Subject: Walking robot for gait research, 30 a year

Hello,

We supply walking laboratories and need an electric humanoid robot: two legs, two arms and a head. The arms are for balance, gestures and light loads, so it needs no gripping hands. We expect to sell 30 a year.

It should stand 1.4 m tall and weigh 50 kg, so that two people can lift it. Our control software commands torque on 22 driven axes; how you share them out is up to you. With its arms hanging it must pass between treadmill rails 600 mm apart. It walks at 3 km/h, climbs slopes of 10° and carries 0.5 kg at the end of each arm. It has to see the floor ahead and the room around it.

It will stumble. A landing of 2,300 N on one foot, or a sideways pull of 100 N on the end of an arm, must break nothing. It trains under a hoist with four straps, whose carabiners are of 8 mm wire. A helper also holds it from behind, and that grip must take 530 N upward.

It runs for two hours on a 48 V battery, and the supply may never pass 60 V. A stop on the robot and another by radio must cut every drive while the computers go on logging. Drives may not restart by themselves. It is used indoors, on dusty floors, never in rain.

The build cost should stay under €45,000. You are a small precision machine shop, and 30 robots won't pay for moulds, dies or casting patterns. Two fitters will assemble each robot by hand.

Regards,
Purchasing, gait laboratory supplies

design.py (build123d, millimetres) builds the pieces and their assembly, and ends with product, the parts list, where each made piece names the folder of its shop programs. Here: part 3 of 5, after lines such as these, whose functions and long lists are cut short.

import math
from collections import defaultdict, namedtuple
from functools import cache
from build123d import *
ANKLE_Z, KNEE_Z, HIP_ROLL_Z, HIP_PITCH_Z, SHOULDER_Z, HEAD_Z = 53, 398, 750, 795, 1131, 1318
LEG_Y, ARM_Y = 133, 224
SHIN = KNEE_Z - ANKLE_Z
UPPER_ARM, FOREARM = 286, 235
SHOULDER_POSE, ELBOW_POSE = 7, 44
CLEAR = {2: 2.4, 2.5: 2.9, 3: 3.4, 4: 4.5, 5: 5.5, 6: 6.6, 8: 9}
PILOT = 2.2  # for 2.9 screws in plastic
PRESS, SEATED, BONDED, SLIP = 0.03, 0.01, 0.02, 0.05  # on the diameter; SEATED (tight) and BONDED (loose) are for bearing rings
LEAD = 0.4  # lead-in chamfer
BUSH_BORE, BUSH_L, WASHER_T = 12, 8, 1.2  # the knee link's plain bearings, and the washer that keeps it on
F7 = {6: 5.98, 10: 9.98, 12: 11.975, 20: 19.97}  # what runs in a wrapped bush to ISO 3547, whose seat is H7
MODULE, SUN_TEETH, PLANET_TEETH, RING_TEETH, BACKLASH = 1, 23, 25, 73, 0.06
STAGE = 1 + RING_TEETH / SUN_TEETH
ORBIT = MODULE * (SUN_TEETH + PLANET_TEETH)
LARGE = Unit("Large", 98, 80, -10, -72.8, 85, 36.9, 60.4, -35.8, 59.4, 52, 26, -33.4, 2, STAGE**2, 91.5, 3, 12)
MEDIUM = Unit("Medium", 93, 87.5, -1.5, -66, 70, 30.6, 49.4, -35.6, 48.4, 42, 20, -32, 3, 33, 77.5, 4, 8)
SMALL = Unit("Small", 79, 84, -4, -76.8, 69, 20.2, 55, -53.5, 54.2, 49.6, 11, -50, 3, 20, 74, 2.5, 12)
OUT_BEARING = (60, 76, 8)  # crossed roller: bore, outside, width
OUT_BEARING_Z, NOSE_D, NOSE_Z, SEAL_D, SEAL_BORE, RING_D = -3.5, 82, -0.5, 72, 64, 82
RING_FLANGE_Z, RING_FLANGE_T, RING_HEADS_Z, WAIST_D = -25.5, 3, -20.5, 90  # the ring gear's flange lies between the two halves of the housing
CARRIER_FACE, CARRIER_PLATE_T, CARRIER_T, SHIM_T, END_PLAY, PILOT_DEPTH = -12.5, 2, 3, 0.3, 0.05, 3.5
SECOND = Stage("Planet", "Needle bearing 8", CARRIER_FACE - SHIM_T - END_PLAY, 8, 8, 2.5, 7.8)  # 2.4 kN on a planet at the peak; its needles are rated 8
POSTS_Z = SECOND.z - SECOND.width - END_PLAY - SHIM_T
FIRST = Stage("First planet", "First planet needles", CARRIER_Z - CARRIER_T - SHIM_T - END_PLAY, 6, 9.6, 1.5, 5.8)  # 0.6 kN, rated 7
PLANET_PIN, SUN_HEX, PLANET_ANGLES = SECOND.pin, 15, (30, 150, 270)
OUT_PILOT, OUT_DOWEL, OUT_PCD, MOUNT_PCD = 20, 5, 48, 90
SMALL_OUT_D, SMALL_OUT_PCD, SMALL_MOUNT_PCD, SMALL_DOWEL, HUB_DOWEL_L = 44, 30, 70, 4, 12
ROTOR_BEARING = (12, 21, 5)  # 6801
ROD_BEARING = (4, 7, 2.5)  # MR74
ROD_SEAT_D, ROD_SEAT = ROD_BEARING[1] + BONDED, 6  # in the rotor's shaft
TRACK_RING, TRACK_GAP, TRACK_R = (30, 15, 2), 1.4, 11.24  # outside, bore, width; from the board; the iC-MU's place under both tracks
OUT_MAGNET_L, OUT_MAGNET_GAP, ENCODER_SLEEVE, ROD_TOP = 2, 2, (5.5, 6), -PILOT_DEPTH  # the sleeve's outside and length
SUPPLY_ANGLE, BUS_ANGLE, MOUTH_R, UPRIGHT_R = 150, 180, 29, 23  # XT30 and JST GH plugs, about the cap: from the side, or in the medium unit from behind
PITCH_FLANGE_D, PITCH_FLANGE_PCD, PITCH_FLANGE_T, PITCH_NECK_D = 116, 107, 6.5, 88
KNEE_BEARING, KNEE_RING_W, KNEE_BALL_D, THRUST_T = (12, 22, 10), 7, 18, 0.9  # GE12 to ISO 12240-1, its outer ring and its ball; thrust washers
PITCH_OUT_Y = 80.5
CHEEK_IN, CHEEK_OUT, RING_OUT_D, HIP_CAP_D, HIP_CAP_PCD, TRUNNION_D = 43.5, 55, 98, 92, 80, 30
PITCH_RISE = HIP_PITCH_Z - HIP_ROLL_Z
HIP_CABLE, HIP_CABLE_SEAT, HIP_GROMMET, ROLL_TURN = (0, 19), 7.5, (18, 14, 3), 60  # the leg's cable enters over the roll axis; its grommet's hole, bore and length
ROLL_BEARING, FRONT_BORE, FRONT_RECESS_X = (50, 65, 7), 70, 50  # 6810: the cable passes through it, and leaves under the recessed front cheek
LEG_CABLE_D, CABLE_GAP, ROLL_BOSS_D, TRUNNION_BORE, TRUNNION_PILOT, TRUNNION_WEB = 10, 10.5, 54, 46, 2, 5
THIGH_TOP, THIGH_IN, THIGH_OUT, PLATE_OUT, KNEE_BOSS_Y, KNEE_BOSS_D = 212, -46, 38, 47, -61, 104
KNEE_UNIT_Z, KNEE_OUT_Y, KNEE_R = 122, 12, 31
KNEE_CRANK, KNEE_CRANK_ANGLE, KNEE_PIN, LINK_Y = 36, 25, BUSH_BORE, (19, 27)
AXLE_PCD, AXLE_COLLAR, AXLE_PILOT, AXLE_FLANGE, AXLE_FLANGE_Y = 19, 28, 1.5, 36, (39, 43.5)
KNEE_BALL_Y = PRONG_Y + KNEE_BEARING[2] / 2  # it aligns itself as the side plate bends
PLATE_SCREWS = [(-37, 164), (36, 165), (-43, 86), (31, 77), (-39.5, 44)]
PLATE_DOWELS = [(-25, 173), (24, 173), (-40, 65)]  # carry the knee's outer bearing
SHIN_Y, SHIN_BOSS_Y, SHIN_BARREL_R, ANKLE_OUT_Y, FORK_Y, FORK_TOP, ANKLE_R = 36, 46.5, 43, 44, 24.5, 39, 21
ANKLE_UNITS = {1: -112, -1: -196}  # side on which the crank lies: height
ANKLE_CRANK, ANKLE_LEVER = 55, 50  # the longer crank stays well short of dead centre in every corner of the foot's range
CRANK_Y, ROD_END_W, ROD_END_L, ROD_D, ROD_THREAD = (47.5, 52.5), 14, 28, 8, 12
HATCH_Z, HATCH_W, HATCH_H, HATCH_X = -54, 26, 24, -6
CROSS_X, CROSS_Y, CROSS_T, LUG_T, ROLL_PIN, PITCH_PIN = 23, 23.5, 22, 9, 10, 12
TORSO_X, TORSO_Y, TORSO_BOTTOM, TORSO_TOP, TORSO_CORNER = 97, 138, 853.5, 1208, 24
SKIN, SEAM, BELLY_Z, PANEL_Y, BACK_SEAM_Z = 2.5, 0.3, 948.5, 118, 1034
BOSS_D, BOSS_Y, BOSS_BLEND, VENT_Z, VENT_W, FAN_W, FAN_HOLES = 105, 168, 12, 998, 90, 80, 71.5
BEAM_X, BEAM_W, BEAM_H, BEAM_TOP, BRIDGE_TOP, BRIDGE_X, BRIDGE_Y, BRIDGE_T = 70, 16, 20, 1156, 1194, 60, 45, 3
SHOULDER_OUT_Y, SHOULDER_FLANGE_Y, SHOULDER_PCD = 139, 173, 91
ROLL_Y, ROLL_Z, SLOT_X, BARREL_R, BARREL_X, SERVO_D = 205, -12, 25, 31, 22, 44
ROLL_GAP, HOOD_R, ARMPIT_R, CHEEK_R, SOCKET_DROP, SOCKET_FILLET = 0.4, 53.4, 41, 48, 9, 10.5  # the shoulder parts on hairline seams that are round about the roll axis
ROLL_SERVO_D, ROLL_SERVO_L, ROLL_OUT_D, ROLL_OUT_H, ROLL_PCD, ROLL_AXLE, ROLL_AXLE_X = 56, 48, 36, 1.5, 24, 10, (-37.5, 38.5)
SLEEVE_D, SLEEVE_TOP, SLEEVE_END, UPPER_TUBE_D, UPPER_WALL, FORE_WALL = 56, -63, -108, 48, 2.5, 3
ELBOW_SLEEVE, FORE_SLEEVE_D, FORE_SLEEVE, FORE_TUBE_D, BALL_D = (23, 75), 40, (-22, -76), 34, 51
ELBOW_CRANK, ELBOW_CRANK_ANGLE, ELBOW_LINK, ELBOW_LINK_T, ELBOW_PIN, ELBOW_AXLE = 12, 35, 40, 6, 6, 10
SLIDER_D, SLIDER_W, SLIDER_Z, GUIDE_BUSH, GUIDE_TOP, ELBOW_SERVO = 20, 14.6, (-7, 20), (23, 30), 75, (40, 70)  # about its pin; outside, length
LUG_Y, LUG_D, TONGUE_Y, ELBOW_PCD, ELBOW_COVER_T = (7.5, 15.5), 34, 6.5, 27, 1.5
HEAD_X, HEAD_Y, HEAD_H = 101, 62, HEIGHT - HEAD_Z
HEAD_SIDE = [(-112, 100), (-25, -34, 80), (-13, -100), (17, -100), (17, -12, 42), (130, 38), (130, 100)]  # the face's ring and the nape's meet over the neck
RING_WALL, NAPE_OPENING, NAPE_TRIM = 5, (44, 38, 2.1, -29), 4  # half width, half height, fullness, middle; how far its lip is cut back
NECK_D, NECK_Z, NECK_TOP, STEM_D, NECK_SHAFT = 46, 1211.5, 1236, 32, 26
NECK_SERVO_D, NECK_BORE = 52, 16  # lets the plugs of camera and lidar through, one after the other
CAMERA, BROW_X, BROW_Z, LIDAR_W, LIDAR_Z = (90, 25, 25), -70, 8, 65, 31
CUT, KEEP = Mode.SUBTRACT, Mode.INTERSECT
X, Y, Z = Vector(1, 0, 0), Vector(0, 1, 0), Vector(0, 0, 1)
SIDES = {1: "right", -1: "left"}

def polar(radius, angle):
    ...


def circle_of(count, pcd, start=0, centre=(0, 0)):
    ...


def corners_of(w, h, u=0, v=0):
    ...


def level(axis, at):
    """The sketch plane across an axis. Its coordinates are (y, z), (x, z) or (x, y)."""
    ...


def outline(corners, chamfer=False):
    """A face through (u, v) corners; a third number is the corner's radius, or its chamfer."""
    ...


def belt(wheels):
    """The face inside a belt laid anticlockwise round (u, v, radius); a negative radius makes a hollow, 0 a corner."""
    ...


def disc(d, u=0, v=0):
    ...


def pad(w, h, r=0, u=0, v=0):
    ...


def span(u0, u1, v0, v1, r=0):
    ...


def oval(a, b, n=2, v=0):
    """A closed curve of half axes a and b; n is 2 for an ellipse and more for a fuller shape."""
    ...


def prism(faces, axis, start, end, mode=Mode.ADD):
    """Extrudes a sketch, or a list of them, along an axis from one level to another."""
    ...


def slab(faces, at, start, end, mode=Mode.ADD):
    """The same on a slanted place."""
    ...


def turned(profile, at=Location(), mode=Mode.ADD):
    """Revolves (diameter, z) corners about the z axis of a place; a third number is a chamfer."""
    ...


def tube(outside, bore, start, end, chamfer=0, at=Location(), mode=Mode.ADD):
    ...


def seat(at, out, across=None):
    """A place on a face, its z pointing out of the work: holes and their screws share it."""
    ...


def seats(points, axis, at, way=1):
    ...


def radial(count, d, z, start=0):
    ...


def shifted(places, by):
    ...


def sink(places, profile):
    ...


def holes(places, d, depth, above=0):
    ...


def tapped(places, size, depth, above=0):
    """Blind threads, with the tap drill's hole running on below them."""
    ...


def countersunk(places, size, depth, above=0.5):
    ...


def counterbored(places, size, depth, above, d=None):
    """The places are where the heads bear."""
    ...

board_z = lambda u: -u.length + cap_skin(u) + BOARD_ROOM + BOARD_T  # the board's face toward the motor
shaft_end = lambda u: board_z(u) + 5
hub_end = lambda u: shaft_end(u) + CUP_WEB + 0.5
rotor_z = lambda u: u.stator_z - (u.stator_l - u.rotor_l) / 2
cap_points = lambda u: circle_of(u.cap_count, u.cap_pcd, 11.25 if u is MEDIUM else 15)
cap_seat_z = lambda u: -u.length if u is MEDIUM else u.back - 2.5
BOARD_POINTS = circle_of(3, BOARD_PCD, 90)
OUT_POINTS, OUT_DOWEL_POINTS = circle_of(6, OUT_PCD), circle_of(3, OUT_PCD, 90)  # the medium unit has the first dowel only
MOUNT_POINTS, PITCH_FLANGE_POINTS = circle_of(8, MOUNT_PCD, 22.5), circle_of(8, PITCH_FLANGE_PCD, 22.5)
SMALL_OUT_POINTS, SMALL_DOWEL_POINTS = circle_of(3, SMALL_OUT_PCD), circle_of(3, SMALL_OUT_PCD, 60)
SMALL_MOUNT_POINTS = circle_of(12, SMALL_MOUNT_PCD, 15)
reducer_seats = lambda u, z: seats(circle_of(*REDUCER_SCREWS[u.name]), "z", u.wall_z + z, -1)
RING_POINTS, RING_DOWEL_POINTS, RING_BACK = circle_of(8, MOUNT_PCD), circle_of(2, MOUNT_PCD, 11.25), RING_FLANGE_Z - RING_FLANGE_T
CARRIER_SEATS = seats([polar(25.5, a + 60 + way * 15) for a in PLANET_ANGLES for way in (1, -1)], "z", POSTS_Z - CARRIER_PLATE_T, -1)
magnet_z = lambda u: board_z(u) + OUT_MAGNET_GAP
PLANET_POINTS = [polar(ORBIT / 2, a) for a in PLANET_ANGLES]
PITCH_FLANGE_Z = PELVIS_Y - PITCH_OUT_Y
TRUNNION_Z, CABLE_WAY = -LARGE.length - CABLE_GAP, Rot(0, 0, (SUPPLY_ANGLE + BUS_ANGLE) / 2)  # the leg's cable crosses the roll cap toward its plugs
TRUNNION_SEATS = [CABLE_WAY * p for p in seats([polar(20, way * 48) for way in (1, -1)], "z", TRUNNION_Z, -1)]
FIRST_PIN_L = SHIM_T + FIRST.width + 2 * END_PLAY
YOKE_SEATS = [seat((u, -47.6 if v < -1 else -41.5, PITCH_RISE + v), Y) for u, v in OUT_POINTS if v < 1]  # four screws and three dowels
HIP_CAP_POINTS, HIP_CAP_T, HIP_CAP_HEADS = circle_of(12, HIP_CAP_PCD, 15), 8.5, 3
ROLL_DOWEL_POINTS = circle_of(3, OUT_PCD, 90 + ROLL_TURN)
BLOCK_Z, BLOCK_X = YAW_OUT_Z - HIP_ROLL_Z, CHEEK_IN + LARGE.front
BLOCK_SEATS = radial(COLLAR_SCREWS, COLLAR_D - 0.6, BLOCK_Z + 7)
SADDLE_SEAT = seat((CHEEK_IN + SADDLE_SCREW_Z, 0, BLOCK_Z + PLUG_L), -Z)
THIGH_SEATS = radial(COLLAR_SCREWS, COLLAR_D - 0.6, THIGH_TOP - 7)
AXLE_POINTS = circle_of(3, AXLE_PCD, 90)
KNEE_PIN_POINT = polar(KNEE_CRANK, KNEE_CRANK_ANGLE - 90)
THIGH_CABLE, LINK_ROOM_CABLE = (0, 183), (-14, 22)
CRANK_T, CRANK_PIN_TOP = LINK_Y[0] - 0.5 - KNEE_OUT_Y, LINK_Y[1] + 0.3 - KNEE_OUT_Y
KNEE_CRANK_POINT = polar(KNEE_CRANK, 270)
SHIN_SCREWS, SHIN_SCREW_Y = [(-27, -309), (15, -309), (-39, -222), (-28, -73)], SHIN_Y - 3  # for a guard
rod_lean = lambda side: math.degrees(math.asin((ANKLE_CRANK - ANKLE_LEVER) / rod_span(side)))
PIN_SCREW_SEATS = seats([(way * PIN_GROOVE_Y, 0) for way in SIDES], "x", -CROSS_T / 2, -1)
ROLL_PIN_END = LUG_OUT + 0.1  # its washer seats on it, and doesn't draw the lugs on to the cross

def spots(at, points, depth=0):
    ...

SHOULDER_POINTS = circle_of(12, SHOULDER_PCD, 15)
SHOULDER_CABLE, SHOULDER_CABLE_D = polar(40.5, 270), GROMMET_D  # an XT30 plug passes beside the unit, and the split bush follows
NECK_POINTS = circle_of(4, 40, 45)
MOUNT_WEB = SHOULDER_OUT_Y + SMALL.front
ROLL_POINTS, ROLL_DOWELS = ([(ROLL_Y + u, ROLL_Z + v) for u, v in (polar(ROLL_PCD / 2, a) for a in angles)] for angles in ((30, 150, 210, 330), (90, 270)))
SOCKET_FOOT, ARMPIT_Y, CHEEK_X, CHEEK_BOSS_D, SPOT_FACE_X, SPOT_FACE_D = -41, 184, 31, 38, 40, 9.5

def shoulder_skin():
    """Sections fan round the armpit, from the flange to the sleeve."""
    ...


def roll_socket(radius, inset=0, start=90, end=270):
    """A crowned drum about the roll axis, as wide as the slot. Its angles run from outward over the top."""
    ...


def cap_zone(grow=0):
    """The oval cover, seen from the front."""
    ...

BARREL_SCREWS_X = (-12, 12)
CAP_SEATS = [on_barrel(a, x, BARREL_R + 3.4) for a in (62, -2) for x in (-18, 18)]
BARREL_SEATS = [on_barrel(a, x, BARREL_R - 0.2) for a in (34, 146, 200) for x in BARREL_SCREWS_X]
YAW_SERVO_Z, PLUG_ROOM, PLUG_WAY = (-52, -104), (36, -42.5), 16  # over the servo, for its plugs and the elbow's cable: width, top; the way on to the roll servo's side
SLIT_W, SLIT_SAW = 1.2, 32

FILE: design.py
HEAD_SLIT, ELBOW_SLIT, FORE_SLIT = (SLEEVE_D, 6.5, SLEEVE_END - 8, -95), (SLEEVE_D, 4.5, 38, ELBOW_SLEEVE[1] + 8), (FORE_SLEEVE_D, 3.5, FORE_SLEEVE[1] - 8, -48)  # sleeve, depth, from, to
slit_centre = lambda d, depth: d / 2 - depth + SLIT_SAW / 2
sleeve_seats = lambda d, rows: [p for z in rows for p in radial(4, d, z, 45)]
SLEEVE_SEATS = [Pos(0, ARM_Y) * p for p in sleeve_seats(SLEEVE_D, (-70, -99))]


def make_arm_head():
    """Turns on the roll axis. Its barrel holds the roll servo, its sleeve the yaw servo; a tongue keeps the armpit shut."""
    width = SLOT_X - ROLL_GAP
    with BuildPart() as piece:
        add(shoulder_skin())
        prism(outline([(ROLL_Y, ROLL_Z), (ROLL_Y - 23, -70), (265, -70), (265, ROLL_Z)]), "x", -60, 60, KEEP)
        prism(cap_zone(), "x", -60, 60, CUT)
        for way in (1, -1):
            prism(disc(2 * (CHEEK_R + ROLL_GAP), ROLL_Y, ROLL_Z), "x", way * width, way * 60, CUT)
        add(roll_socket(ARMPIT_R, ROLL_GAP + 0.2, 235, 252))
        prism(disc(2 * BARREL_R, ROLL_Y, ROLL_Z), "x", -BARREL_X, BARREL_X)
        tube(SLEEVE_D, 0, SLEEVE_END, SLEEVE_TOP, 0, Pos(0, ARM_Y))
        prism(disc(ROLL_SERVO_D + SLIP, ROLL_Y, ROLL_Z), "x", -SLOT_X, SLOT_X, CUT)
        seat_depth, room_depth = YAW_SERVO_Z[0] - SLEEVE_END, PLUG_ROOM[1] - SLEEVE_END
        sink([seat((0, ARM_Y, SLEEVE_END), -Z)], [(UPPER_TUBE_D + 0.6, 0), (UPPER_TUBE_D + 0.6, -3.5), (SERVO_D + SLIP, -3.5), (SERVO_D + SLIP, -seat_depth),
                                                  (PLUG_ROOM[0], -seat_depth), (PLUG_ROOM[0], -room_depth)])
        holes([seat((0, ARM_Y - 8, PLUG_ROOM[1]), -Z)], PLUG_WAY, 15)
        slits(*HEAD_SLIT, ARM_Y)
        holes(SLEEVE_SEATS, CLEAR[3], 7)
        countersunk(BARREL_SEATS, 3, 4)
        holes(shifted(CAP_SEATS, -3.4), 3, 4, 0.2)
    return piece.part


def make_shoulder_cap():
    """The middle of the oval cover. It rides on the arm's head, and passes under the hood as the arm rises."""
    with BuildPart() as piece:
        add(shoulder_skin())
        prism(cap_zone(-SEAM), "x", -60, 60, KEEP)
        add(roll_socket(HOOD_R, ROLL_GAP, -45, 100), mode=KEEP)
        prism(disc(2 * BARREL_R + 0.1, ROLL_Y, ROLL_Z), "x", -BARREL_X - SEAM, BARREL_X + SEAM, CUT)
        prism(disc(ROLL_SERVO_D + 0.6, ROLL_Y, ROLL_Z), "x", -SLOT_X, SLOT_X, CUT)
        counterbored(CAP_SEATS, 3, 4, 20, 6.2)
    return piece.part


def make_cap_wing(way):
    """A side of the oval cover, taped on its cheek over the roll servo's plugs or its screws."""
    with BuildPart() as piece:
        add(shoulder_skin())
        prism(cap_zone(), "x", way * SLOT_X, way * 60, KEEP)
        prism(disc(CHEEK_BOSS_D + 2, ROLL_Y, ROLL_Z), "x", 0, way * (CHEEK_X + SEAM), CUT)
    return piece.part


def make_roll_axle():
    """Ground bar, h8. Runs through the roll servo's hollow output from cheek to cheek. Bonded in; warmed, it is drawn by its thread."""
    length = ROLL_AXLE_X[1] - ROLL_AXLE_X[0]
    with BuildPart() as piece:
        tube(ROLL_AXLE, 0, 0, length, LEAD)
        tapped([Pos(0, 0, length)], 4, 8)
    return piece.part


def make_servo_case(d, length, out_d, sides=(), face=(), bore=8):
    """A slim servo below z = 0; sides and face are its tapped holes."""
    with BuildPart() as piece:
        turned([(out_d + 0.1, 0), (d, 0, LEAD), (d, -length, 1), (bore, -length), (bore, -10.1), (out_d + 0.1, -10.1)])
        for places in filter(None, (sides, face)):
            holes(places, 3, 6)
    return piece.part


def make_servo_output(d, height, points=(), cross=(), bore=8):
    with BuildPart() as piece:
        tube(d, bore, -10, height, LEAD)
        for places, size in ((seats(points, "z", height), 3), (cross, 4)):
            if places:
                holes(places, size, 8)
    return piece.part


ROLL_OUT_SEATS, ROLL_DOWEL_SEATS = (seats([(z - ROLL_Z, y - ROLL_Y) for y, z in points], "z", ROLL_OUT_H) for points in (ROLL_POINTS, ROLL_DOWELS))


def make_roll_servo_output():
    """Its hollow shaft runs in a second bearing at the case's far end."""
    with BuildPart() as piece:
        turned([(ROLL_AXLE, -ROLL_SERVO_L), (ROLL_AXLE + 4, -ROLL_SERVO_L), (ROLL_AXLE + 4, -10), (ROLL_OUT_D, -10), (ROLL_OUT_D, ROLL_OUT_H, LEAD), (ROLL_AXLE, ROLL_OUT_H)])
        holes(ROLL_OUT_SEATS, 4, 10)
        holes(ROLL_DOWEL_SEATS, SMALL_DOWEL + PRESS, 7)
    return piece.part


ELBOW_SERVO_POINTS, ELBOW_ROD = circle_of(4, 34), (12, 45)


def make_elbow_servo_case():
    """Stands on z = 0."""
    with BuildPart() as piece:
        tube(ELBOW_SERVO[0], 0, 0, ELBOW_SERVO[1], LEAD)
        holes([seat((0, 0, 0), -Z)], ELBOW_ROD[0] + 0.1, ELBOW_ROD[1])
        holes(seats(ELBOW_SERVO_POINTS, "z", 0, -1), 3, 8)
    return piece.part


def make_elbow_servo_output():
    """The push rod; its shoulder is on z = 0."""
    with BuildPart() as piece:
        turned([(0, -10), (8, -10, 0.8), (8, 0), (ELBOW_ROD[0], 0), (*ELBOW_ROD, LEAD), (0, ELBOW_ROD[1])])
    return piece.part


ARM_HUB_POINTS, ARM_HUB_L, ARM_HUB_HOLE, ARM_HUB_WEB = circle_of(4, 22, 45), 22, 12, 4  # the elbow's XT30 passes hub and yaw servo

ROLL_SERVO_HOLES = [radial(1, ROLL_SERVO_D, x + ROLL_OUT_H - SLOT_X, a)[0] for a in (56, -56, 110, -110) for x in BARREL_SCREWS_X]
YAW_SERVO_HOLES = sleeve_seats(SERVO_D, (-5, -34))
NECK_SERVO_HOLES = radial(1, NECK_SHAFT, 27, 180)


def make_arm_hub():
    """Bonded in the top of the upper tube."""
    d = UPPER_TUBE_D - 2 * UPPER_WALL - 0.4
    with BuildPart() as piece:
        turned([(ARM_HUB_HOLE, 0), (d, 0, LEAD), (d, -ARM_HUB_L, LEAD), (d - 6, -ARM_HUB_L), (d - 6, -ARM_HUB_WEB), (ARM_HUB_HOLE, -ARM_HUB_WEB)])
        holes(seats(ARM_HUB_POINTS, "z", 0), CLEAR[3], ARM_HUB_WEB)
    return piece.part


TUBE_FOOT, ELBOW_ROWS, FORE_ROWS, FORE_SEAT = 30, (36, 68), (-45, -69), -38
UPPER_TUBE_L = UPPER_ARM - TUBE_FOOT + SLEEVE_END + 3
GUIDE_SEAT = (SERVO_D + 0.15, GUIDE_TOP - TUBE_FOOT + 0.5)  # bore, depth
ELBOW_SEATS, FORE_SEATS = sleeve_seats(SLEEVE_D, ELBOW_ROWS), sleeve_seats(FORE_SLEEVE_D, FORE_ROWS)


def make_upper_tube():
    """Origin at the elbow; bored for the elbow's guide."""
    with BuildPart() as piece:
        tube(UPPER_TUBE_D, UPPER_TUBE_D - 2 * UPPER_WALL, TUBE_FOOT, TUBE_FOOT + UPPER_TUBE_L)
        bore, depth = GUIDE_SEAT
        sink([seat((0, 0, TUBE_FOOT), -Z)], [(bore + 2 * LEAD, 0), (bore, -LEAD), (bore, -depth)])
        holes(sleeve_seats(UPPER_TUBE_D, ELBOW_ROWS), CLEAR[3], UPPER_WALL + 1)
    return piece.part


def make_forearm_tube():
    with BuildPart() as piece:
        tube(FORE_TUBE_D, FORE_TUBE_D - 2 * FORE_WALL, -FOREARM, FORE_SEAT)
        holes(sleeve_seats(FORE_TUBE_D, FORE_ROWS), 3, FORE_WALL + 1)
    return piece.part


def slits(d, depth, start, end, y=0):
    """Sawn through a sleeve's front and back, so that its screws draw it on to what is inside."""
    prism([belt([(x, start, SLIT_SAW / 2), (x, end, SLIT_SAW / 2)]) for x in (slit_centre(d, depth), -slit_centre(d, depth))], "y", y - SLIT_W / 2, y + SLIT_W / 2, CUT)


# A ball screw in the upper arm pushes a slider, and a link takes that to a pin in the forearm's tongue
ELBOW_POINTS, LINK_SLOT = circle_of(10, ELBOW_PCD, 18), ELBOW_LINK_T + 0.4
ELBOW_PIN_POINT = polar(ELBOW_CRANK, 90 - ELBOW_CRANK_ANGLE)
GUIDE_WAIST, GUIDE_HEADS = (42, 62), 65


def make_elbow_sleeve():
    """Origin at the elbow; its two lugs carry the axle's bushes."""
    (low, top), r = ELBOW_SLEEVE, LUG_D / 2
    with BuildPart() as piece:
        turned([(0, low), (SLEEVE_D, low, 3), (SLEEVE_D, top, 0.5), (UPPER_TUBE_D + 0.1, top, LEAD), (UPPER_TUBE_D + 0.1, TUBE_FOOT), (0, TUBE_FOOT)])
        prism(belt([(0, 0, r), (r, low, 0), (-r, low, 0)]), "y", -LUG_Y[1], LUG_Y[1])
        prism(pad(LUG_D + 12, 2 * LUG_Y[0], 5.2), "z", -r, TUBE_FOOT, CUT)
        holes(seats([(0, 0)], "y", LUG_Y[1]), ELBOW_AXLE + 2, 2 * LUG_Y[1])
        tapped(seats(ELBOW_POINTS, "y", LUG_Y[1]), 2, 4.5)
        holes(ELBOW_SEATS, CLEAR[3], 5)
        slits(*ELBOW_SLIT)
    return piece.part


def make_elbow_cover():
    with BuildPart() as piece:
        prism(disc(LUG_D - 1), "z", 0, ELBOW_COVER_T)
        holes(seats(ELBOW_POINTS, "z", ELBOW_COVER_T), CLEAR[2], ELBOW_COVER_T)
    return piece.part


def make_forearm_sleeve():
    top, end = FORE_SLEEVE
    bevel = lambda x: (x, top + 0.8 * (x + 2))  # lets the elbow close
    tongue = belt([(0, 0, LUG_D / 2), (*bevel(-10), 0), (*bevel(-16), 0), (16, bevel(-16)[1], 0), (16, top, 0), (10, top, 0)])
    with BuildPart() as piece:
        turned([(0, top), (FORE_SLEEVE_D, top), (FORE_SLEEVE_D, end, 0.5), (FORE_TUBE_D + 0.1, end, LEAD), (FORE_TUBE_D + 0.1, FORE_SEAT), (0, FORE_SEAT)])
        prism(outline([bevel(-2), (-22, top), bevel(-22)]), "y", -25, 25, CUT)
        prism(tongue.fillet_2d(3.2, [v for v in tongue.vertices() if abs(abs(v.X) - 10) < 0.01]), "y", -TONGUE_Y, TONGUE_Y)
        prism(pad(2 * LUG_D, LINK_SLOT), "z", -6.5, LUG_D, CUT)
        holes(seats([(0, 0)], "y", TONGUE_Y), ELBOW_AXLE, 2 * TONGUE_Y)
        holes(seats([ELBOW_PIN_POINT], "y", TONGUE_Y), ELBOW_PIN, 2 * TONGUE_Y)
        holes(FORE_SEATS, CLEAR[3], 4)
        slits(*FORE_SLIT)
    return piece.part


def make_elbow_link():
    """From the forearm's pin to the slider's; it is hollowed where it lies round the axle."""
    with BuildPart() as piece:
        prism(belt([(0, 0, 6), (1.5, 9, 6), (14, 29, -10), (0, ELBOW_LINK, 6), (-12.8, 29, -10), (-5.6, 10.7, -5.7)]), "z", 0, ELBOW_LINK_T)
        holes(seats([(0, 0), (0, ELBOW_LINK)], "z", ELBOW_LINK_T), ELBOW_PIN + 2, ELBOW_LINK_T)
    return piece.part


def make_elbow_slider():
    """Origin on its pin; its flats pass between the lugs."""
    low, top = SLIDER_Z
    with BuildPart() as piece:
        tube(F7[SLIDER_D], 0, low, top, LEAD)
        prism([span(-SLIDER_D, SLIDER_D, way * SLIDER_W / 2, way * SLIDER_D) for way in SIDES], "z", low, top, CUT)
        prism(pad(2 * SLIDER_D, LINK_SLOT), "z", low, 6.5, CUT)
        holes([Pos(0, 0, top)], 8, top)
        holes(seats([(0, 0)], "y", SLIDER_W / 2), ELBOW_PIN, SLIDER_W)
    return piece.part


def make_elbow_guide():
    """Origin at the elbow. It carries the servo and the slider's bush, and takes the sleeve's screws."""
    (low, high), ledge, bore = GUIDE_WAIST, TUBE_FOOT + GUIDE_BUSH[1], GUIDE_BUSH[0]
    with BuildPart() as piece:
        turned([(bore, TUBE_FOOT, LEAD), (SERVO_D, TUBE_FOOT, LEAD), (SERVO_D, low), (27, low), (27, high), (SERVO_D, high), (SERVO_D, GUIDE_TOP, LEAD), (SLIDER_D + 1, GUIDE_TOP), (SLIDER_D + 1, ledge), (bore, ledge)])
        counterbored(seats(ELBOW_SERVO_POINTS, "z", GUIDE_HEADS, -1), 3, GUIDE_TOP - GUIDE_HEADS, GUIDE_HEADS - TUBE_FOOT, 6)
        tapped(sleeve_seats(SERVO_D, ELBOW_ROWS), 3, 6)
    return piece.part


def make_ball():
    with BuildPart() as piece:
        Sphere(BALL_D / 2)
        prism(disc(BALL_D), "z", 17.5, BALL_D, CUT)
        prism(disc(FORE_TUBE_D + 0.3), "z", 0, BALL_D, CUT)
    return piece.part


# ================================================================ neck and head
@cache
def head_skin(inset=0):
    a, b, h = HEAD_X - inset, HEAD_Y - inset, HEAD_H - inset
    return Solid.make_loft([level("x", a * s) * oval(b * c, h * c) for c, s in (polar(1, t) for t in range(-75, 76, 15))])


def head_wedge(inset, low=-100):
    """Seen from the side: what lies between the face's ring and the nape's, above a level."""
    between = Face(outline(HEAD_SIDE).outer_wire().offset_2d(-inset, Kind.INTERSECTION)) if inset else outline(HEAD_SIDE)
    return (between & span(-150, 150, low, 120)).faces()[0]


HEAD_CAP_SEATS = [seat((-6, side * 55.3, LIDAR_Z + 4.5), Y * side) for side in SIDES]
LIDAR_POINTS, CAP_FOOT, STEM_Z = corners_of(48, 36), -27, 1229
STEM_SEATS = [seat((way * NECK_D / 2 - way * 0.4, 0, STEM_Z), X * way) for way in (1, -1)]
INSERT_D, INSERT_L = 6, 6
INSERT_SEATS = [seat((way * (STEM_D / 2 - 0.5), 0, STEM_Z), X * way) for way in (1, -1)]
NECK_SEAT = seat((0.4 - NECK_D / 2, 0, 1218), -X)
BROW = seat((BROW_X, 0, BROW_Z), -X, Y)


def blunt_nape():
    """The nape's opening runs out flat through a sloping wall: its lip is cut back square to that wall, to a land."""
    (x, z, _), (far_x, far_z), (half, high, fullness, middle) = *HEAD_SIDE[4:6], NAPE_OPENING
    run, rise = polar(1, math.degrees(math.atan2(far_z - z, far_x - x)))
    lip = Face(oval(half, high / rise, fullness, (middle - z - RING_WALL * run) / rise + NAPE_TRIM))
    slab((lip & span(-HEAD_Y, HEAD_Y, 0, HEAD_X)).faces()[0], seat((x, 0, z), (-rise, 0, run), -Y), -RING_WALL, RING_WALL + 1, CUT)


def make_head_frame():
    chin = NECK_TOP - HEAD_Z
    with BuildPart() as room:
        add(head_skin(3))
        prism(head_wedge(RING_WALL, chin + 13), "y", -70, 70, KEEP)
    with BuildPart() as bridge:
        prism([span(-90, 95, -24, 24), span(-14, 2, -60, 60)], "z", LIDAR_Z, LIDAR_Z + 5)
        prism([span(-14, 2, side * 40, side * 60) for side in SIDES], "z", LIDAR_Z, LIDAR_Z + 9)
        add(head_skin(2.7), mode=KEEP)
        prism(head_wedge(3), "y", -70, 70, KEEP)
    with BuildPart() as piece:
        add(head_skin())
        prism(head_wedge(0), "y", -70, 70, KEEP)
        add(room.part, mode=CUT)
        prism(Face(oval(45, 51, 2.1, -16)), "x", -110, -2, CUT)
        prism(Face(oval(*NAPE_OPENING)), "x", 2, 110, CUT)
        blunt_nape()
        prism(head_wedge(9, CAP_FOOT), "y", -70, 70, CUT)
        add(bridge.part)
        slab(pad(CAMERA[0] + 7, CAMERA[1] + 8, 16), BROW, -CAMERA[2] - 3, 0)
        slab(pad(CAMERA[0] + 0.4, CAMERA[1] + 0.4, 12.5), BROW, -CAMERA[2], 1, CUT)
        slab(pad(14, 10, 3, 35), BROW, -CAMERA[2] - 4, 0, CUT)
        holes(spots(BROW, [(-22.5, 0), (22.5, 0)], CAMERA[2]), CLEAR[3], 3)
        turned([(0, chin - 12), (STEM_D - 0.2, chin - 12, 0.6), (STEM_D - 0.2, chin), (38, chin), (38, chin + 9), (0, chin + 9)])
        holes([Pos(0, 0, chin + 20)], NECK_BORE, 33)
        holes(seats(LIDAR_POINTS, "z", LIDAR_Z + 5), CLEAR[3], 5)
        holes(HEAD_CAP_SEATS, PILOT, 12)
        holes([Pos(0, 0, -HEAD_Z) * p for p in INSERT_SEATS], INSERT_D + 0.1, INSERT_L, 1)
    return piece.part


def make_head_cap():
    with BuildPart() as piece:
        add(head_skin())
        add(head_skin(2.5), mode=CUT)
        prism(head_wedge(9 + SEAM, CAP_FOOT + SEAM), "y", -70, 70, KEEP)
        sink(HEAD_CAP_SEATS, [(6.4, 4), (6.4, 0), (3.2, 0), (3.2, -5)])
    return piece.part


def make_lidar():
    """Hangs from z = 0, its dome down."""
    with BuildPart() as piece:
        prism(pad(LIDAR_W, LIDAR_W, 8), "z", -33, 0)
        tube(47, 0, -39, -33)
        add(Pos(0, 0, -39) * Solid.make_sphere(21))
        holes(seats(LIDAR_POINTS, "z", 0), 3, 6)
    return piece.part


def make_neck():
    with BuildPart() as piece:
        turned([(NECK_SHAFT + SLIP, NECK_Z, LEAD), (NECK_D, NECK_Z, LEAD), (NECK_D, NECK_TOP, 1), (STEM_D, NECK_TOP, LEAD), (STEM_D, NECK_TOP - 12.5), (NECK_SHAFT + SLIP, NECK_TOP - 12.5)])
        countersunk(STEM_SEATS, 4, 8)
        countersunk([NECK_SEAT], 4, 14)
    return piece.part


def make_neck_ring():
    with BuildPart() as piece:
        turned([(NECK_SHAFT + 2, BRIDGE_TOP), (50, BRIDGE_TOP, LEAD), (50, TORSO_TOP + 0.2), (60, TORSO_TOP + 0.2), (60, NECK_Z - 0.5, 1), (NECK_SHAFT + 2, NECK_Z - 0.5)])
        countersunk(seats(NECK_POINTS, "z", NECK_Z - 0.7), 3, 20)
    return piece.part


# ================================================================ putting it together
PLACES, BODIES, JOINS, JOINTS, COUPLES, LOOPS, DRIVES, TOOLS, CABLES = defaultdict(list), defaultdict(list), [], [], [], [], [], [], []
CAPS = {}  # each unit's size, body and the place of its cap
SCREW_NAMES = {"ISO4762": "Cap screw", "ISO10642": "Sunk screw", "ISO7380": "Button screw", "TAPPING": "Tapping screw"}
CAP, SUNKEN, BUTTON, TAPPING = SCREW_NAMES
FLIP = Rot(0, 180, 0)
numbers = lambda v: [round(c, 4) + 0.0 for c in v]
up = lambda at: Plane(at).z_dir
screw_name = lambda kind, size, length: f"{SCREW_NAMES[kind]} {'' if kind == TAPPING else 'M'}{size:g}x{length:g}"


def lateral(at, side):
    """A place whose z points to that side, and whose y points up."""
    return seat(at, Y * side, -X * side)


def copy(piece, body, at):
    PLACES[piece].append(at)
    BODIES[body].append(name := f"{piece}-{len(PLACES[piece])}")
    return name


def copies(piece, shape):
    return [at * shape for at in PLACES[piece]]


def bring(steps, names, way=None, travel=60):
    steps.append({"put": names, **({"from": numbers(way), "travel": travel} if way else {})})


def fit(steps, piece, body, at, way=None, travel=60, join=None):
    """One copy, as a step of the order. join: (other copy, kind)."""
    bring(steps, [name := copy(piece, body, at)], way, travel)
    if join:
        JOINS.append([name, *join])
    return name


def fit_all(steps, piece, body, places, travel, join=None):
    """Copies that each come along their own z; those that are parallel share a step."""
    ways = defaultdict(list)
    for at in places:
        ways[tuple(numbers(up(at)))].append(name := copy(piece, body, at))
        if join:
            JOINS.append([name, *join])
    for way, names in ways.items():
        bring(steps, names, way, travel)


def screws(steps, kind, size, length, body, places, frame=Location()):
    fit_all(steps, screw_name(kind, size, length), body, [frame * p for p in places], length + 1)


def screws_within(steps, size, length, places):
    """Cap screws that are handed in through the frame's open front or back."""
    for at in places:
        steps.append({"put": [copy(screw_name(CAP, size, length), "torso", at)], "path": [numbers(up(at) * (length + 1)), [math.copysign(120, at.position.X), 0, 0]]})


def fit_group(steps, name, inner, way, travel):
    steps.append({"group": name, "steps": inner})
    bring(steps, ["@" + name], way, travel)


def fit_bearing(steps, piece, at, shaft, housing, way, travel):
    """shaft and housing: (body, copy) that take the inner and the outer ring; a copy that comes later is None."""
    rings = [copy(f"{piece} {ring} ring", body, at) for ring, (body, _) in (("inner", shaft), ("outer", housing))]
    bring(steps, rings, way, travel)
    JOINS.extend([ring, seated, "press"] for ring, (_, seated) in zip(rings, (shaft, housing)) if seated)
    return rings


def hinge(name, on, moves, at, axis, limits=None):
    JOINTS.append({"name": name, "type": "hinge", "on": on, "moves": moves, "at": numbers(at), "axis": numbers(axis), **({"range": list(limits)} if limits else {})})


def drive(joint, motor, rated, peak, speed, **more):
    DRIVES.append({"joint": joint, "by": list(motor), "rated": rated, "peak": peak, "speed": speed, "brake": False, **more})


RATINGS = {"Large": (43.5, 145, 515), "Medium": (39.6, 128, 345), "Small": (12, 45, 990)}  # N m rated, peak; degrees a second


def planet_place(frame, stage, angle):
    return frame * Pos(*polar(ORBIT / 2, angle), stage.z - stage.width) * Rot(0, 0, angle * (1 - RING_TEETH / PLANET_TEETH))


def fit_planet(steps, stage, at, body, carrier, way):
    """A planet, and its needles, which are set in grease."""
    planet = fit(steps, stage.planet, body, at, way, 15)
    fit(steps, stage.needles, carrier, at * Pos(0, 0, (stage.width - stage.needle_l) / 2), way, 15)
    hinge(body, carrier, body, at.position, up(at))
    return body, planet


def planetary(steps, label, frame, housing, case, out, sign, turn):
    """The large unit's gearing, put in cold from the rear, and the motor housing that closes it."""
    axis, turned_out, inner, middle = up(frame), frame * Rot(0, 0, turn), [], f"{label} first carrier"
    fit(steps, "Shaft seal", case, frame * Pos(0, 0, OUT_BEARING_Z), axis, 10, (housing, "press"))
    fit_all(steps, "Dowel 4x8", case, [frame * p for p in seats(RING_DOWEL_POINTS, "z", RING_BACK + 8.1, -1)], 8, (housing, "press"))
    output = fit(inner, "Output carrier", out, turned_out)
    on_pins = lambda z: [turned_out * p for p in seats(PLANET_POINTS, "z", z, -1)]
    fit_all(inner, "Planet pin 8x20", out, on_pins(POSTS_Z - CARRIER_PLATE_T + 20), 14, (output, "press"))
    fit_all(inner, "Planet washer 8", out, on_pins(CARRIER_FACE), 14)
    second = [fit_planet(inner, SECOND, planet_place(frame, SECOND, a + turn), f"{label} second planet {k + 1}", out, -axis) for k, a in enumerate(PLANET_ANGLES)]
    fit_all(inner, "Planet washer 8", out, on_pins(POSTS_Z + SHIM_T), 5)
    fit(inner, "Carrier plate", out, turned_out, -axis, 5)
    screws(inner, SUNKEN, 3, 8, out, CARRIER_SEATS, turned_out)
    fit_bearing(inner, "Output bearing", frame * Pos(0, 0, OUT_BEARING_Z - OUT_BEARING[2]), (out, None), (case, None), axis, 15)
    fit_group(steps, f"{label} output", inner, -axis, 30)
    fit(steps, "Seal sleeve", out, frame * Pos(0, 0, OUT_BEARING_Z), axis, 10, (output, "glue"))
    ring = fit(steps, "Ring gear", case, frame, -axis, 25)
    fit(steps, "Thrust washer 8", out, frame * Pos(0, 0, CARRIER_FACE - SHIM_T), -axis, 30)

    at, inner, first = frame * Rot(0, 0, turn * STAGE), [], []
    carrier = fit(inner, "First carrier", middle, at)
    sun = fit(inner, "Second sun", middle, at, axis, 6, (carrier, "press"))
    for k, angle in enumerate(PLANET_ANGLES):
        place, stack = planet_place(frame, FIRST, angle + turn * STAGE), []
        fit(stack, "First planet pin", middle, place * Pos(0, 0, FIRST_PIN_L - END_PLAY) * FLIP, join=(carrier, "press"))
        first.append(fit_planet(stack, FIRST, place, f"{label} first planet {k + 1}", middle, axis))
        fit(stack, "Planet washer 10", middle, place * Pos(0, 0, FIRST.width + END_PLAY), axis, 5)
        fit_group(inner, first[-1][0], stack, -axis, 6)
    fit_group(steps, middle, inner, -axis, 30)
    fit(steps, "Thrust washer 8", f"{label} rotor", frame * Pos(0, 0, FIRST.z + SHIM_T - THRUST_T), -axis, 15)
    motor_housing = fit(steps, "Motor housing", case, frame, -axis, 10)
    screws(steps, CAP, 3, 16, case, seats(RING_POINTS, "z", RING_HEADS_Z), frame)
    hinge(middle, case, middle, frame.position, axis)
    COUPLES.append({"follows": middle, "drive": label, "ratio": sign * STAGE, "between": [sun, second[0][1]]})
    for planets, joint, way in ((second, label, sign), (first, middle, 1)):
        COUPLES.extend({"follows": body, "drive": joint, "ratio": -way * RING_TEETH / PLANET_TEETH, "between": [planet, ring]} for body, planet in planets)
    return output, motor_housing, first[0][1]


def joint_unit(u, label, frame, case, out, sign, turn=0, mouth=0, housing=None, lid=None, closed=True):
    """A whole unit, as steps of its own. sign: the way its output turns about its z when the joint's angle grows."""
    steps, axis, spins = [], up(frame), f"{label} rotor"
    rotor_frame = frame * Rot(0, 0, turn * u.ratio)
    housing = fit(steps, housing or f"{u.name} housing", case, frame)
    if u is LARGE:
        output, housing, mate = planetary(steps, label, frame, housing, case, out, sign, turn)
    else:
        parts = mate, output, pinion = [copy(f"{u.name} reducer {part}", body, at) for part, body, at in (("case", case, frame), ("output", out, frame * Rot(0, 0, turn)), ("input", spins, rotor_frame))]
        bring(steps, parts, axis, 55)
    inner = []
    wall = fit(inner, f"{u.name} motor wall", case, frame, join=(housing, "glue") if u is LARGE else None)
    rings = [fit_bearing(inner, "Rotor bearing", frame * Pos(0, 0, hub_end(u) + k * ROTOR_BEARING[2]), (spins, None), (case, None), -axis, 12) for k in (1, 0)]
    shaft = fit(inner, f"{u.name} rotor shaft", spins, rotor_frame, axis, 45)
    JOINS.extend(join for within, around in rings for join in ([within, shaft, "press"], [around, wall, "glue"]))
    fit_group(steps, f"{label} shaft", inner, -axis, 60)
    if u is not LARGE:
        screws(steps, SUNKEN, 4, 14, case, reducer_seats(u, -u.wall_t), frame)
    inner = []
    cup = fit(inner, f"{u.name} rotor cup", spins, rotor_frame, join=(shaft, "glue"))
    rotor = fit(inner, f"{u.name} rotor", spins, frame * Pos(0, 0, rotor_z(u) - u.rotor_l), axis, 30, (cup, "glue"))
    fit(inner, "Rotor encoder magnet", spins, frame * Pos(0, 0, board_z(u) + TRACK_GAP), -axis, 5, (cup, "glue"))
    fit_group(steps, spins, inner, -axis, 45)
    within, around = fit_bearing(steps, "Rod bearing", frame * Pos(0, 0, shaft_end(u) + ROD_SEAT - ROD_BEARING[2]), (out, None), (spins, None), -axis, 15)
    rod = fit(steps, f"{u.name} encoder rod", out, frame * Pos(0, 0, ROD_TOP) * FLIP, -axis, 80, (output, "glue"))  # through its bearing, which centres it while it cures
    JOINS.extend([[around, shaft, "glue"], [within, rod, "glue"]])
    sleeve = fit(steps, "Encoder sleeve", out, frame * Pos(0, 0, magnet_z(u)), -axis, 15, (rod, "glue"))
    fit(steps, "Output encoder magnet", out, frame * Pos(0, 0, magnet_z(u)), -axis, 15, (sleeve, "glue"))
    stator = fit(steps, f"{u.name} stator", case, frame, -axis, 45, (housing, "glue"))
    inner, at = [], frame * Rot(0, 0, mouth)
    fit(inner, lid or f"{u.name} cap", case, at)
    CAPS[label] = u, case, at
    fit(inner, "Upright driver board" if u is MEDIUM else "Driver board", case, at * Pos(0, 0, board_z(u)) * FLIP, axis, 20)
    screws(inner, CAP, 2.5, 6, case, seats(BOARD_POINTS, "z", board_z(u)), at)
    fit_group(steps, f"{label} driver", inner, -axis, 15)
    if closed:
        screws(steps, CAP, u.cap_screw, 30 if u is MEDIUM else 8, case, seats(cap_points(u), "z", cap_seat_z(u), -1), frame)
    hinge(spins, case, spins, frame.position, axis)
    if u is LARGE:
        COUPLES.append({"follows": spins, "drive": f"{label} first carrier", "ratio": STAGE, "between": [shaft, mate]})
    else:
        COUPLES.append({"follows": spins, "drive": label, "ratio": sign * u.ratio, "between": [pinion, output if u is SMALL else mate], "unit": True})
    return steps, (stator, rotor)


def dowelled(piece, body, at, d, frame, points):
    """A piece for a unit's output flange, as steps of its own: its dowels are pressed in on the bench, and half of each stands out."""
    steps = []
    hub = fit(steps, piece, body, at)
    fit_all(steps, f"Dowel {d}x{HUB_DOWEL_L}", body, [frame * p for p in seats(points, "z", HUB_DOWEL_L / 2, -1)], HUB_DOWEL_L, (hub, "press"))
    return steps, hub


def keeper(steps, body, at, length):
    """A washer screwed on the end of a pin."""
    fit(steps, "Wide washer", body, at, up(at), 5)
    screws(steps, BUTTON, 5, length, body, [at * Pos(0, 0, WASHER_T)])


def yaw_unit(label, frame, case, out, sign, closed=True):
    steps, motor = joint_unit(MEDIUM, label, frame, case, out, sign, mouth=180, closed=closed)
    fit_group(steps, f"{label} hub", dowelled("Yaw hub", out, frame, OUT_DOWEL, frame, OUT_DOWEL_POINTS[:1])[0], up(frame), 10)
    screws(steps, CAP, 5, 16, out, seats(OUT_POINTS, "z", 6), frame)
    drive(label, motor, *RATINGS["Medium"])
    return steps


def shin_and_foot(side):
    s, knee = SIDES[side], Pos(0, side * LEG_Y, KNEE_Z)
    ankle, out, steps = knee * Pos(0, 0, -SHIN), Y * side, []
    shin, cross, foot, link = (f"{s} {part}" for part in ("shin", "ankle cross", "foot", "knee link"))
    body = fit(steps, f"Shin {s}", shin, knee)
    face = knee * lateral((0, -side * SHIN_Y, 0), -side)
    ring = fit_bearing(steps, "Pivot bearing", face * FLIP, (f"{s} thigh", None), (shin, body), -out, 10)[0]
    fit(steps, "Knee axle", f"{s} thigh", face * Pos(0, 0, 3.5) * FLIP, -out, 10, (ring, "press"))
    fit_bearing(steps, "Knee bearing", knee * lateral((0, side * KNEE_BALL_Y, 0), side), (f"{s} thigh", None), (shin, body), out, 14)
    screws(steps, CAP, 3, 6, shin, seats(SHIN_SCREWS, "y", side * SHIN_SCREW_Y, side), knee)
    for way in SIDES:
        face = knee * lateral((0, way * SHIN_Y, 0), way)
        fit(steps, "Needle bearing 12", shin, face * Pos(0, -SHIN, -11.5), Y * way, 14, (body, "press"))
        hatch = knee * lateral((HATCH_X, way * (SHIN_Y - 1), HATCH_Z), way)
        fit(steps, "Shin hatch", shin, hatch, Y * way, 5)
        screws(steps, BUTTON, 2.5, 6, shin, seats(corners_of(HATCH_W, HATCH_H), "z", 1), hatch)

    inner, at = [], knee * seat((KNEE_PIN_POINT[0], max(side * y for y in LINK_Y), KNEE_PIN_POINT[1]), -Y, X)
    bar = fit(inner, "Knee link", link, at)
    fit_all(inner, "Bush", link, [at * Pos(0, v) for v in (0, KNEE_UNIT_Z)], 10, (bar, "press"))
    fit_group(steps, link, inner, X, 60)
    fit(steps, "Link pin 12x30", shin, knee * seat((KNEE_PIN_POINT[0], side * (SHIN_Y - 30), KNEE_PIN_POINT[1]), out), out, 32, (body, "glue"))

    lower, inner, sole = [], [], ankle * Pos(0, 0, -ANKLE_Z)
    plate = fit(lower, "Foot", foot, ankle)
    fit(lower, "Sole", foot, sole, -Z, 10, (plate, "glue"))
    block = fit(inner, "Ankle cross", cross, ankle)
    fit_all(inner, "Needle bearing 10", cross, [ankle * seat((way * (CROSS_X - 10), 0, 0), X * way) for way in (1, -1)], 12, (block, "press"))
    fit_group(lower, cross, inner, Z, 30)
    for way in (1, -1):
        fit(lower, "Thrust washer 10", foot, ankle * seat((way * (CROSS_X + 0.1), 0, 0), X * way), Z, 30)
    fit(lower, "Roll pin", foot, ankle * seat((0, 0, 0), -X), -X, 70)
    keeper(lower, foot, ankle * seat((ROLL_PIN_END, 0, 0), X), 10)
    fit_group(steps, foot, lower, -Z, 45)
    for way in SIDES:
        fit(steps, "Thrust washer 12", cross, ankle * seat((0, way * (CROSS_Y + 0.05), 0), Y * way), Vector(-1, 0, -1).normalized(), 20)
        fit(steps, "Pitch pin", cross, ankle * seat((0, 0, 0), Y * way), Y * way, 30)
    fit_all(steps, "Set screw", cross, [ankle * p for p in PIN_SCREW_SEATS], 7)
    hinge(f"{s} ankle pitch", shin, cross, ankle.position, Y, (-40, 40))
    hinge(f"{s} ankle roll", cross, foot, ankle.position, X * side, (-20, 20))

    motors = []
    for k, z in ANKLE_UNITS.items():
        way, which = side * k, "outer" if k > 0 else "inner"
        crank, rod, frame = f"{s} {which} crank", f"{s} {which} rod", knee * seat((0, way * ANKLE_OUT_Y, z), Y * way, X)
        unit, motor = joint_unit(SMALL, crank, frame, shin, crank, way, mouth=-way * (240 if k > 0 else 120) - (SUPPLY_ANGLE if side > 0 else BUS_ANGLE))
        motors.append(motor)
        fit_group(steps, f"{crank} unit", unit, -Y * way, 85)
        screws(steps, CAP, 3, 10, shin, seats(SMALL_MOUNT_POINTS, "z", SHIN_BOSS_Y - 3.2 - ANKLE_OUT_Y), frame)
        fit_group(steps, crank, dowelled("Ankle crank", crank, frame, SMALL_DOWEL, frame, SMALL_DOWEL_POINTS)[0], Y * way, 10)
        screws(steps, CAP, 5, 16, crank, seats(SMALL_OUT_POINTS, "z", CRANK_Y[1] - 2.5 - ANKLE_OUT_Y), frame)
        hinge(crank, shin, crank, frame.position, Y)
        inner, ends = [], [at * Pos(x, way * (CRANK_Y[1] + ROD_END_W / 2), 0) * Rot(0, rod_lean(k), 0) for at, x in ((knee * Pos(0, 0, z), ANKLE_CRANK), (ankle, ANKLE_LEVER))]
        fit(inner, f"{which.capitalize()} push rod", rod, ends[1] * Pos(0, 0, ROD_END_L - ROD_THREAD))
        for at, holder in ((ends[0], crank), (ends[1] * FLIP, foot)):
            bring(inner, [copy("Rod end eye", rod, at), copy("Rod end ball", holder, at * Rot(90, 0, 0))], up(at), ROD_THREAD + 2)
        fit_group(steps, rod, inner, Y * way, 20)
        for at, holder in zip(ends, (crank, foot)):
            screws(steps, BUTTON, 6, 20, holder, [seat((0, way * ROD_END_W / 2, 0), Y * way)], at)
        JOINTS.append({"name": rod, "type": "ball", "on": crank, "moves": rod, "at": numbers(ends[0].position), "axis": [0, 0, 1], "range": {"tilt": [-65, 65], "lean": [-20, 20], "turn": [-20, 20]}})
        LOOPS.append({"between": [rod, foot], "type": "ball", "at": numbers(ends[1].position), "axis": [0, 1, 0]})
    (rated, peak, speed), lever = RATINGS["Small"], ANKLE_LEVER / ANKLE_CRANK
    # Both motors drive both axes, together for pitch and against each other for roll; each is named once
    drive(f"{s} ankle pitch", motors[0], round(2 * rated * lever), round(2 * peak * lever), round(speed / lever, -1), **{"with": f"{s} ankle roll"})
    drive(f"{s} ankle roll", motors[1], 2 * rated, 2 * peak, 830, **{"with": f"{s} ankle pitch"})
    return steps

def thigh_and_shin(side):
    s, knee, out, steps = SIDES[side], Pos(0, side * LEG_Y, KNEE_Z), Y * side, []
    thigh, crank, link, shin = (f"{s} {part}" for part in ("thigh", "knee crank", "knee link", "shin"))
    frame, turn = knee * lateral((0, side * KNEE_OUT_Y, KNEE_UNIT_Z), side), -side * KNEE_CRANK_ANGLE
    body = fit(steps, f"Thigh {s}", thigh, knee)
    fit(steps, "Grommet", thigh, knee * seats([THIGH_CABLE], "y", side * THIGH_IN, -side)[0], -out, 10, (body, "press"))
    unit, motor = joint_unit(LARGE, crank, frame, thigh, crank, -side, turn=turn, mouth=90 - SUPPLY_ANGLE)
    fit_group(steps, f"{s} knee unit", unit, -out, 80)
    screws(steps, CAP, 4, 12, thigh, seats(MOUNT_POINTS, "z", LARGE.front + 5), frame)
    at = frame * Rot(0, 0, turn)
    fit_group(steps, crank, dowelled("Knee crank", crank, at, OUT_DOWEL, at, OUT_DOWEL_POINTS)[0], out, 30)
    screws(steps, SUNKEN, 5, 14, crank, seats(OUT_POINTS, "z", CRANK_T - 0.2), at)
    fit_group(steps, shin, shin_and_foot(side), out, 80)
    pin = at * Pos(*KNEE_CRANK_POINT)
    keeper(steps, crank, pin * Pos(0, 0, CRANK_PIN_TOP), 8)
    screws(steps, SUNKEN, 4, 16, thigh, seats(AXLE_POINTS, "y", side * THIGH_IN, -side), knee)
    fit_all(steps, f"Dowel {OUT_DOWEL}x12", thigh, [knee * p for p in seats(PLATE_DOWELS, "y", side * (THIGH_OUT - 7), side)], 15, (body, "press"))
    inner = []
    fit(inner, f"Side plate {s}", thigh, knee)
    fit(inner, "Outer knee axle", thigh, knee * lateral((0, side * AXLE_FLANGE_Y[1], 0), side) * FLIP, -out, 10)
    screws(inner, SUNKEN, 4, 8, thigh, seats(AXLE_POINTS, "y", side * PLATE_OUT, side), knee)
    fit_group(steps, f"{s} side plate", inner, out, 15)
    screws(steps, CAP, 3, 10, thigh, seats(PLATE_SCREWS, "y", side * (THIGH_OUT + 3), side), knee)
    hinge(f"{s} knee", thigh, shin, knee.position, -Y, (0, 130))
    hinge(crank, thigh, crank, frame.position, -Y)
    hinge(link, crank, link, pin.position, -Y)
    LOOPS.append({"between": [link, shin], "at": numbers((pin.position - Z * KNEE_UNIT_Z)), "axis": [0, 1, 0]})
    # The driver holds the link to 6.3 kN: the whole peak from 15 to 115 degrees, 95 N m at the ends; listed as one peak
    # That is 5.2 kN on the outer knee bearing, rated 28, and 9.7 kN equivalent on the unit's crossed roller, rated 11.7.
    drive(f"{s} knee", motor, *RATINGS["Large"])
    return steps


def leg(steps, side):
    s, out, hip = SIDES[side], Y * side, Pos(0, side * LEG_Y, HIP_ROLL_Z)
    yoke, block, thigh = f"{s} hip yoke", f"{s} hip block", f"{s} thigh"
    frame, yoke_at = lateral((0, side * PITCH_OUT_Y, HIP_PITCH_Z), side), hip * Rot(0, 0, 90 - 90 * side)
    unit, motor = joint_unit(LARGE, f"{s} hip pitch", frame, "pelvis", yoke, side, housing="Pitch housing", mouth=0 if side > 0 else -SUPPLY_ANGLE)
    fit_group(steps, f"{s} hip pitch unit", unit, out, 60)
    screws(steps, CAP, 4, 12, "pelvis", seats(PITCH_FLANGE_POINTS, "z", PITCH_FLANGE_Z + PITCH_FLANGE_T - 3), frame)
    inner, fork = dowelled("Hip yoke" if side > 0 else "Hip yoke left", yoke, hip, OUT_DOWEL, frame, OUT_DOWEL_POINTS)
    fit_group(steps, yoke, inner, out, 20)
    for length, high in ((12, False), (18, True)):
        screws(steps, BUTTON, 5, length, yoke, [p for p in YOKE_SEATS if (p.position.Z > PITCH_RISE - 1) == high], yoke_at)
    hinge(f"{s} hip pitch", "pelvis", yoke, frame.position, Y, (-47, 100))
    drive(f"{s} hip pitch", motor, *RATINGS["Large"])

    inner, frame = [], hip * seat((CHEEK_IN, 0, 0), X, Y)
    fit(inner, "Hip block", block, hip)
    unit, motor = joint_unit(LARGE, f"{s} hip roll", frame, block, yoke, -side, turn=ROLL_TURN, mouth=60 if side > 0 else 150, lid="Roll cap")
    fit_group(inner, f"{s} hip roll unit", unit, -X, 95)
    screws(inner, BUTTON, 4, 12, block, seats(MOUNT_POINTS, "z", LARGE.front + 5), frame)
    screws(inner, SUNKEN, 5, 10, block, [SADDLE_SEAT], hip)
    fit_group(inner, f"{s} hip yaw unit", yaw_unit(f"{s} hip yaw", hip * Pos(0, 0, BLOCK_Z), thigh, block, -side), -Z, 16)
    screws(inner, SUNKEN, 4, 10, block, BLOCK_SEATS, hip)
    fit_group(steps, block, inner, -Z, 110)
    # These lock the unit in the fork: they slide in last, are bonded into the cheek, and have pulling threads.
    fit_all(steps, f"Dowel {OUT_DOWEL}x16", yoke, [frame * p for p in seats(ROLL_DOWEL_POINTS, "z", -6.5)], 24, (fork, "glue"))
    screws(steps, CAP, 5, 14, yoke, seats(OUT_POINTS, "z", CHEEK_OUT - CHEEK_IN - 5.5), frame)
    lid, inner = CAPS[f"{s} hip roll"][2], []
    steps.append({"put": [copy("Cable guide", block, lid * CABLE_WAY)], "path": [numbers(Plane(lid * CABLE_WAY).x_dir * -25), [-40, 0, 0]]})
    fit(steps, "Roll trunnion", block, lid, -X, 20)
    screws(steps, CAP, 4, 12, block, shifted(TRUNNION_SEATS, TRUNNION_WEB), lid)
    rear, front = (hip * seat((way * CHEEK_OUT, 0, 0), X * way, Y * way) for way in (1, -1))
    fit(steps, "Rear hip cap", yoke, rear, X, 22)
    cap = fit(inner, "Front hip cap", yoke, front)
    JOINS.append([fit_bearing(inner, "Roll bearing", front * Pos(0, 0, FRONT_RECESS_X - CHEEK_OUT), (block, None), (yoke, None), X, 10)[1], cap, "glue"])
    fit(inner, "Hip grommet", yoke, front * Pos(*HIP_CABLE, HIP_CABLE_SEAT), -X, 10, (cap, "press"))
    fit_group(steps, f"{s} front hip cap", inner, -X, 22)
    for at in (rear, front):
        screws(steps, CAP, 3, 8, yoke, seats(HIP_CAP_POINTS, "z", HIP_CAP_HEADS), at)
    hinge(f"{s} hip roll", yoke, block, hip.position, X * side, (-30, 35))
    drive(f"{s} hip roll", motor, *RATINGS["Large"])

    hinge(f"{s} hip yaw", block, thigh, hip.position + Z * BLOCK_Z, Z * side, (-45, 45))
    fit_group(steps, thigh, thigh_and_shin(side), -Z, 20)
    screws(steps, SUNKEN, 4, 10, thigh, THIGH_SEATS, Pos(0, side * LEG_Y, KNEE_Z))


def fit_servo(steps, name, frame, case, out, way, travel, turn=0):
    bring(steps, parts := [copy(f"{name} servo case", case, frame), copy(f"{name} servo output", out, frame * Rot(0, 0, turn))], way, travel)
    return parts


def arm_frames(side):
    shoulder = Pos(0, 0, SHOULDER_Z) * Rot(0, -SHOULDER_POSE, 0)
    elbow = shoulder * Pos(0, side * ARM_Y, -UPPER_ARM)
    return shoulder, shoulder * Rot(0, 0, 90 - 90 * side), elbow, elbow * Rot(0, ELBOW_POSE, 0)


def shoulder_unit(steps, side):
    s, inner, mount = SIDES[side], [], lateral((0, 0, SHOULDER_Z), side)
    frame = seat((0, side * SHOULDER_OUT_Y, SHOULDER_Z), Y * side, Z)
    ring = fit(inner, "Shoulder mount", "torso", mount)
    fit(inner, "Cable bush", "torso", mount * Pos(*SHOULDER_CABLE, MOUNT_WEB), -Y * side, 12, (ring, "press"))
    unit, motor = joint_unit(SMALL, f"{s} shoulder pitch", frame, "torso", f"{s} shoulder", side, turn=-side * SHOULDER_POSE, mouth=-SUPPLY_ANGLE)
    fit_group(inner, f"{s} shoulder unit", unit, -Y * side, 20)
    screws(inner, CAP, 3, 10, "torso", seats(SMALL_MOUNT_POINTS, "z", MOUNT_WEB + 3), mount)
    fit_group(steps, f"{s} shoulder drive", inner, Y * side, 85)
    screws(steps, CAP, 4, 40, "torso", seats(SHOULDER_POINTS, "z", BOSS_Y - 1), mount)
    hinge(f"{s} shoulder pitch", "torso", f"{s} shoulder", frame.position, Y, (SHOULDER_POSE - 60, SHOULDER_POSE + 170))
    drive(f"{s} shoulder pitch", motor, *RATINGS["Small"])


def elbow_and_forearm(side):
    s, (_, _, elbow, fore), out, steps, inner = SIDES[side], arm_frames(side), Y * side, [], []
    upper, forearm, slider, link, axis = (*(f"{s} {part}" for part in ("upper arm", "forearm", "elbow slider", "elbow link")), up(elbow))
    x, z = polar(ELBOW_CRANK, 90 - ELBOW_CRANK_ANGLE - ELBOW_POSE)
    lean = math.degrees(math.asin(x / ELBOW_LINK))
    pin, head = elbow * Pos(x, 0, z), elbow * Pos(0, 0, z + polar(ELBOW_LINK, lean)[0])
    across = lambda at, length: at * seat((0, length / 2, 0), -Y, X)

    tongue = fit(steps, "Forearm sleeve", forearm, fore)
    bar = fit(steps, "Forearm tube", forearm, fore, -up(fore), 45)
    screws(steps, BUTTON, 3, 6, forearm, FORE_SEATS, fore)
    fit(steps, "Ball", forearm, fore * Pos(0, 0, -FOREARM), -up(fore), 25, (bar, "glue"))
    at = across(pin * Rot(0, -lean, 0), ELBOW_LINK_T)
    bar = fit(inner, "Elbow link", link, at)
    fit_all(inner, "Bush 6", link, [at * Pos(0, v) for v in (0, ELBOW_LINK)], 8, (bar, "press"))
    fit_group(steps, link, inner, axis, 30)
    fit(steps, "Link pin 6x12", forearm, across(pin, 12), Y, 14, (tongue, "glue"))
    block = fit(steps, "Elbow slider", slider, head, axis, 16)
    fit(steps, "Link pin 6x14", slider, across(head, 14), Y, 16, (block, "glue"))

    inner, shared = [], elbow * Rot(0, 0, 90 - 90 * side)
    sleeve = fit(inner, "Elbow sleeve", upper, shared)
    fit_all(inner, "Bush 10", upper, [elbow * lateral((0, way * LUG_Y[0], 0), way) for way in SIDES], 10, (sleeve, "press"))
    fit_group(steps, f"{s} elbow fork", inner, axis, 95)
    for way in SIDES:
        fit(steps, "Thrust washer 10", forearm, elbow * lateral((0, way * (TONGUE_Y + SLIP), 0), way), Plane(elbow).x_dir, 30)
    fit(steps, "Elbow axle", forearm, across(elbow, 30), out, 32, (tongue, "glue"))
    at = shared * lateral((0, LUG_Y[1], 0), 1)
    fit(steps, "Elbow cover", upper, at, out, 5)
    screws(steps, CAP, 2, 5, upper, seats(ELBOW_POINTS, "z", ELBOW_COVER_T), at)

    inner = []
    guide = fit(inner, "Elbow guide", upper, elbow)
    fit(inner, "Bush 20", upper, elbow * Pos(0, 0, TUBE_FOOT), -axis, 32, (guide, "press"))
    bring(inner, servo := [copy("Elbow servo case", upper, elbow * Pos(0, 0, GUIDE_TOP)), copy("Elbow servo output", slider, head * Pos(0, 0, SLIDER_Z[1]))], axis, 30)
    screws(inner, CAP, 3, 16, upper, seats(ELBOW_SERVO_POINTS, "z", GUIDE_HEADS, -1), elbow)
    fit_group(steps, f"{s} elbow drive", inner, axis, 50)

    hinge(f"{s} elbow", upper, forearm, elbow.position, Y, (-15 - ELBOW_POSE, 105 - ELBOW_POSE))  # beyond 105 the two sleeves meet
    JOINTS.append({"name": slider, "type": "slide", "on": upper, "moves": slider, "at": numbers(head.position), "axis": numbers(axis), "range": [-12, 10]})
    hinge(link, slider, link, head.position, Y)
    LOOPS.append({"between": [link, forearm], "at": numbers(pin.position), "axis": [0, 1, 0]})
    # 0.7 / 2 kN on a lever of 8 to 12.5 from straight to 90 degrees, and of 5 to 6 at the two ends; listed as one rating
    drive(f"{s} elbow", servo, 6, 16, 240)
    TOOLS.append({"on": f"Ball-{len(PLACES['Ball'])}", "at": numbers((fore * Pos(0, 0, -FOREARM)).position), "payload_kg": 0.5})
    return steps
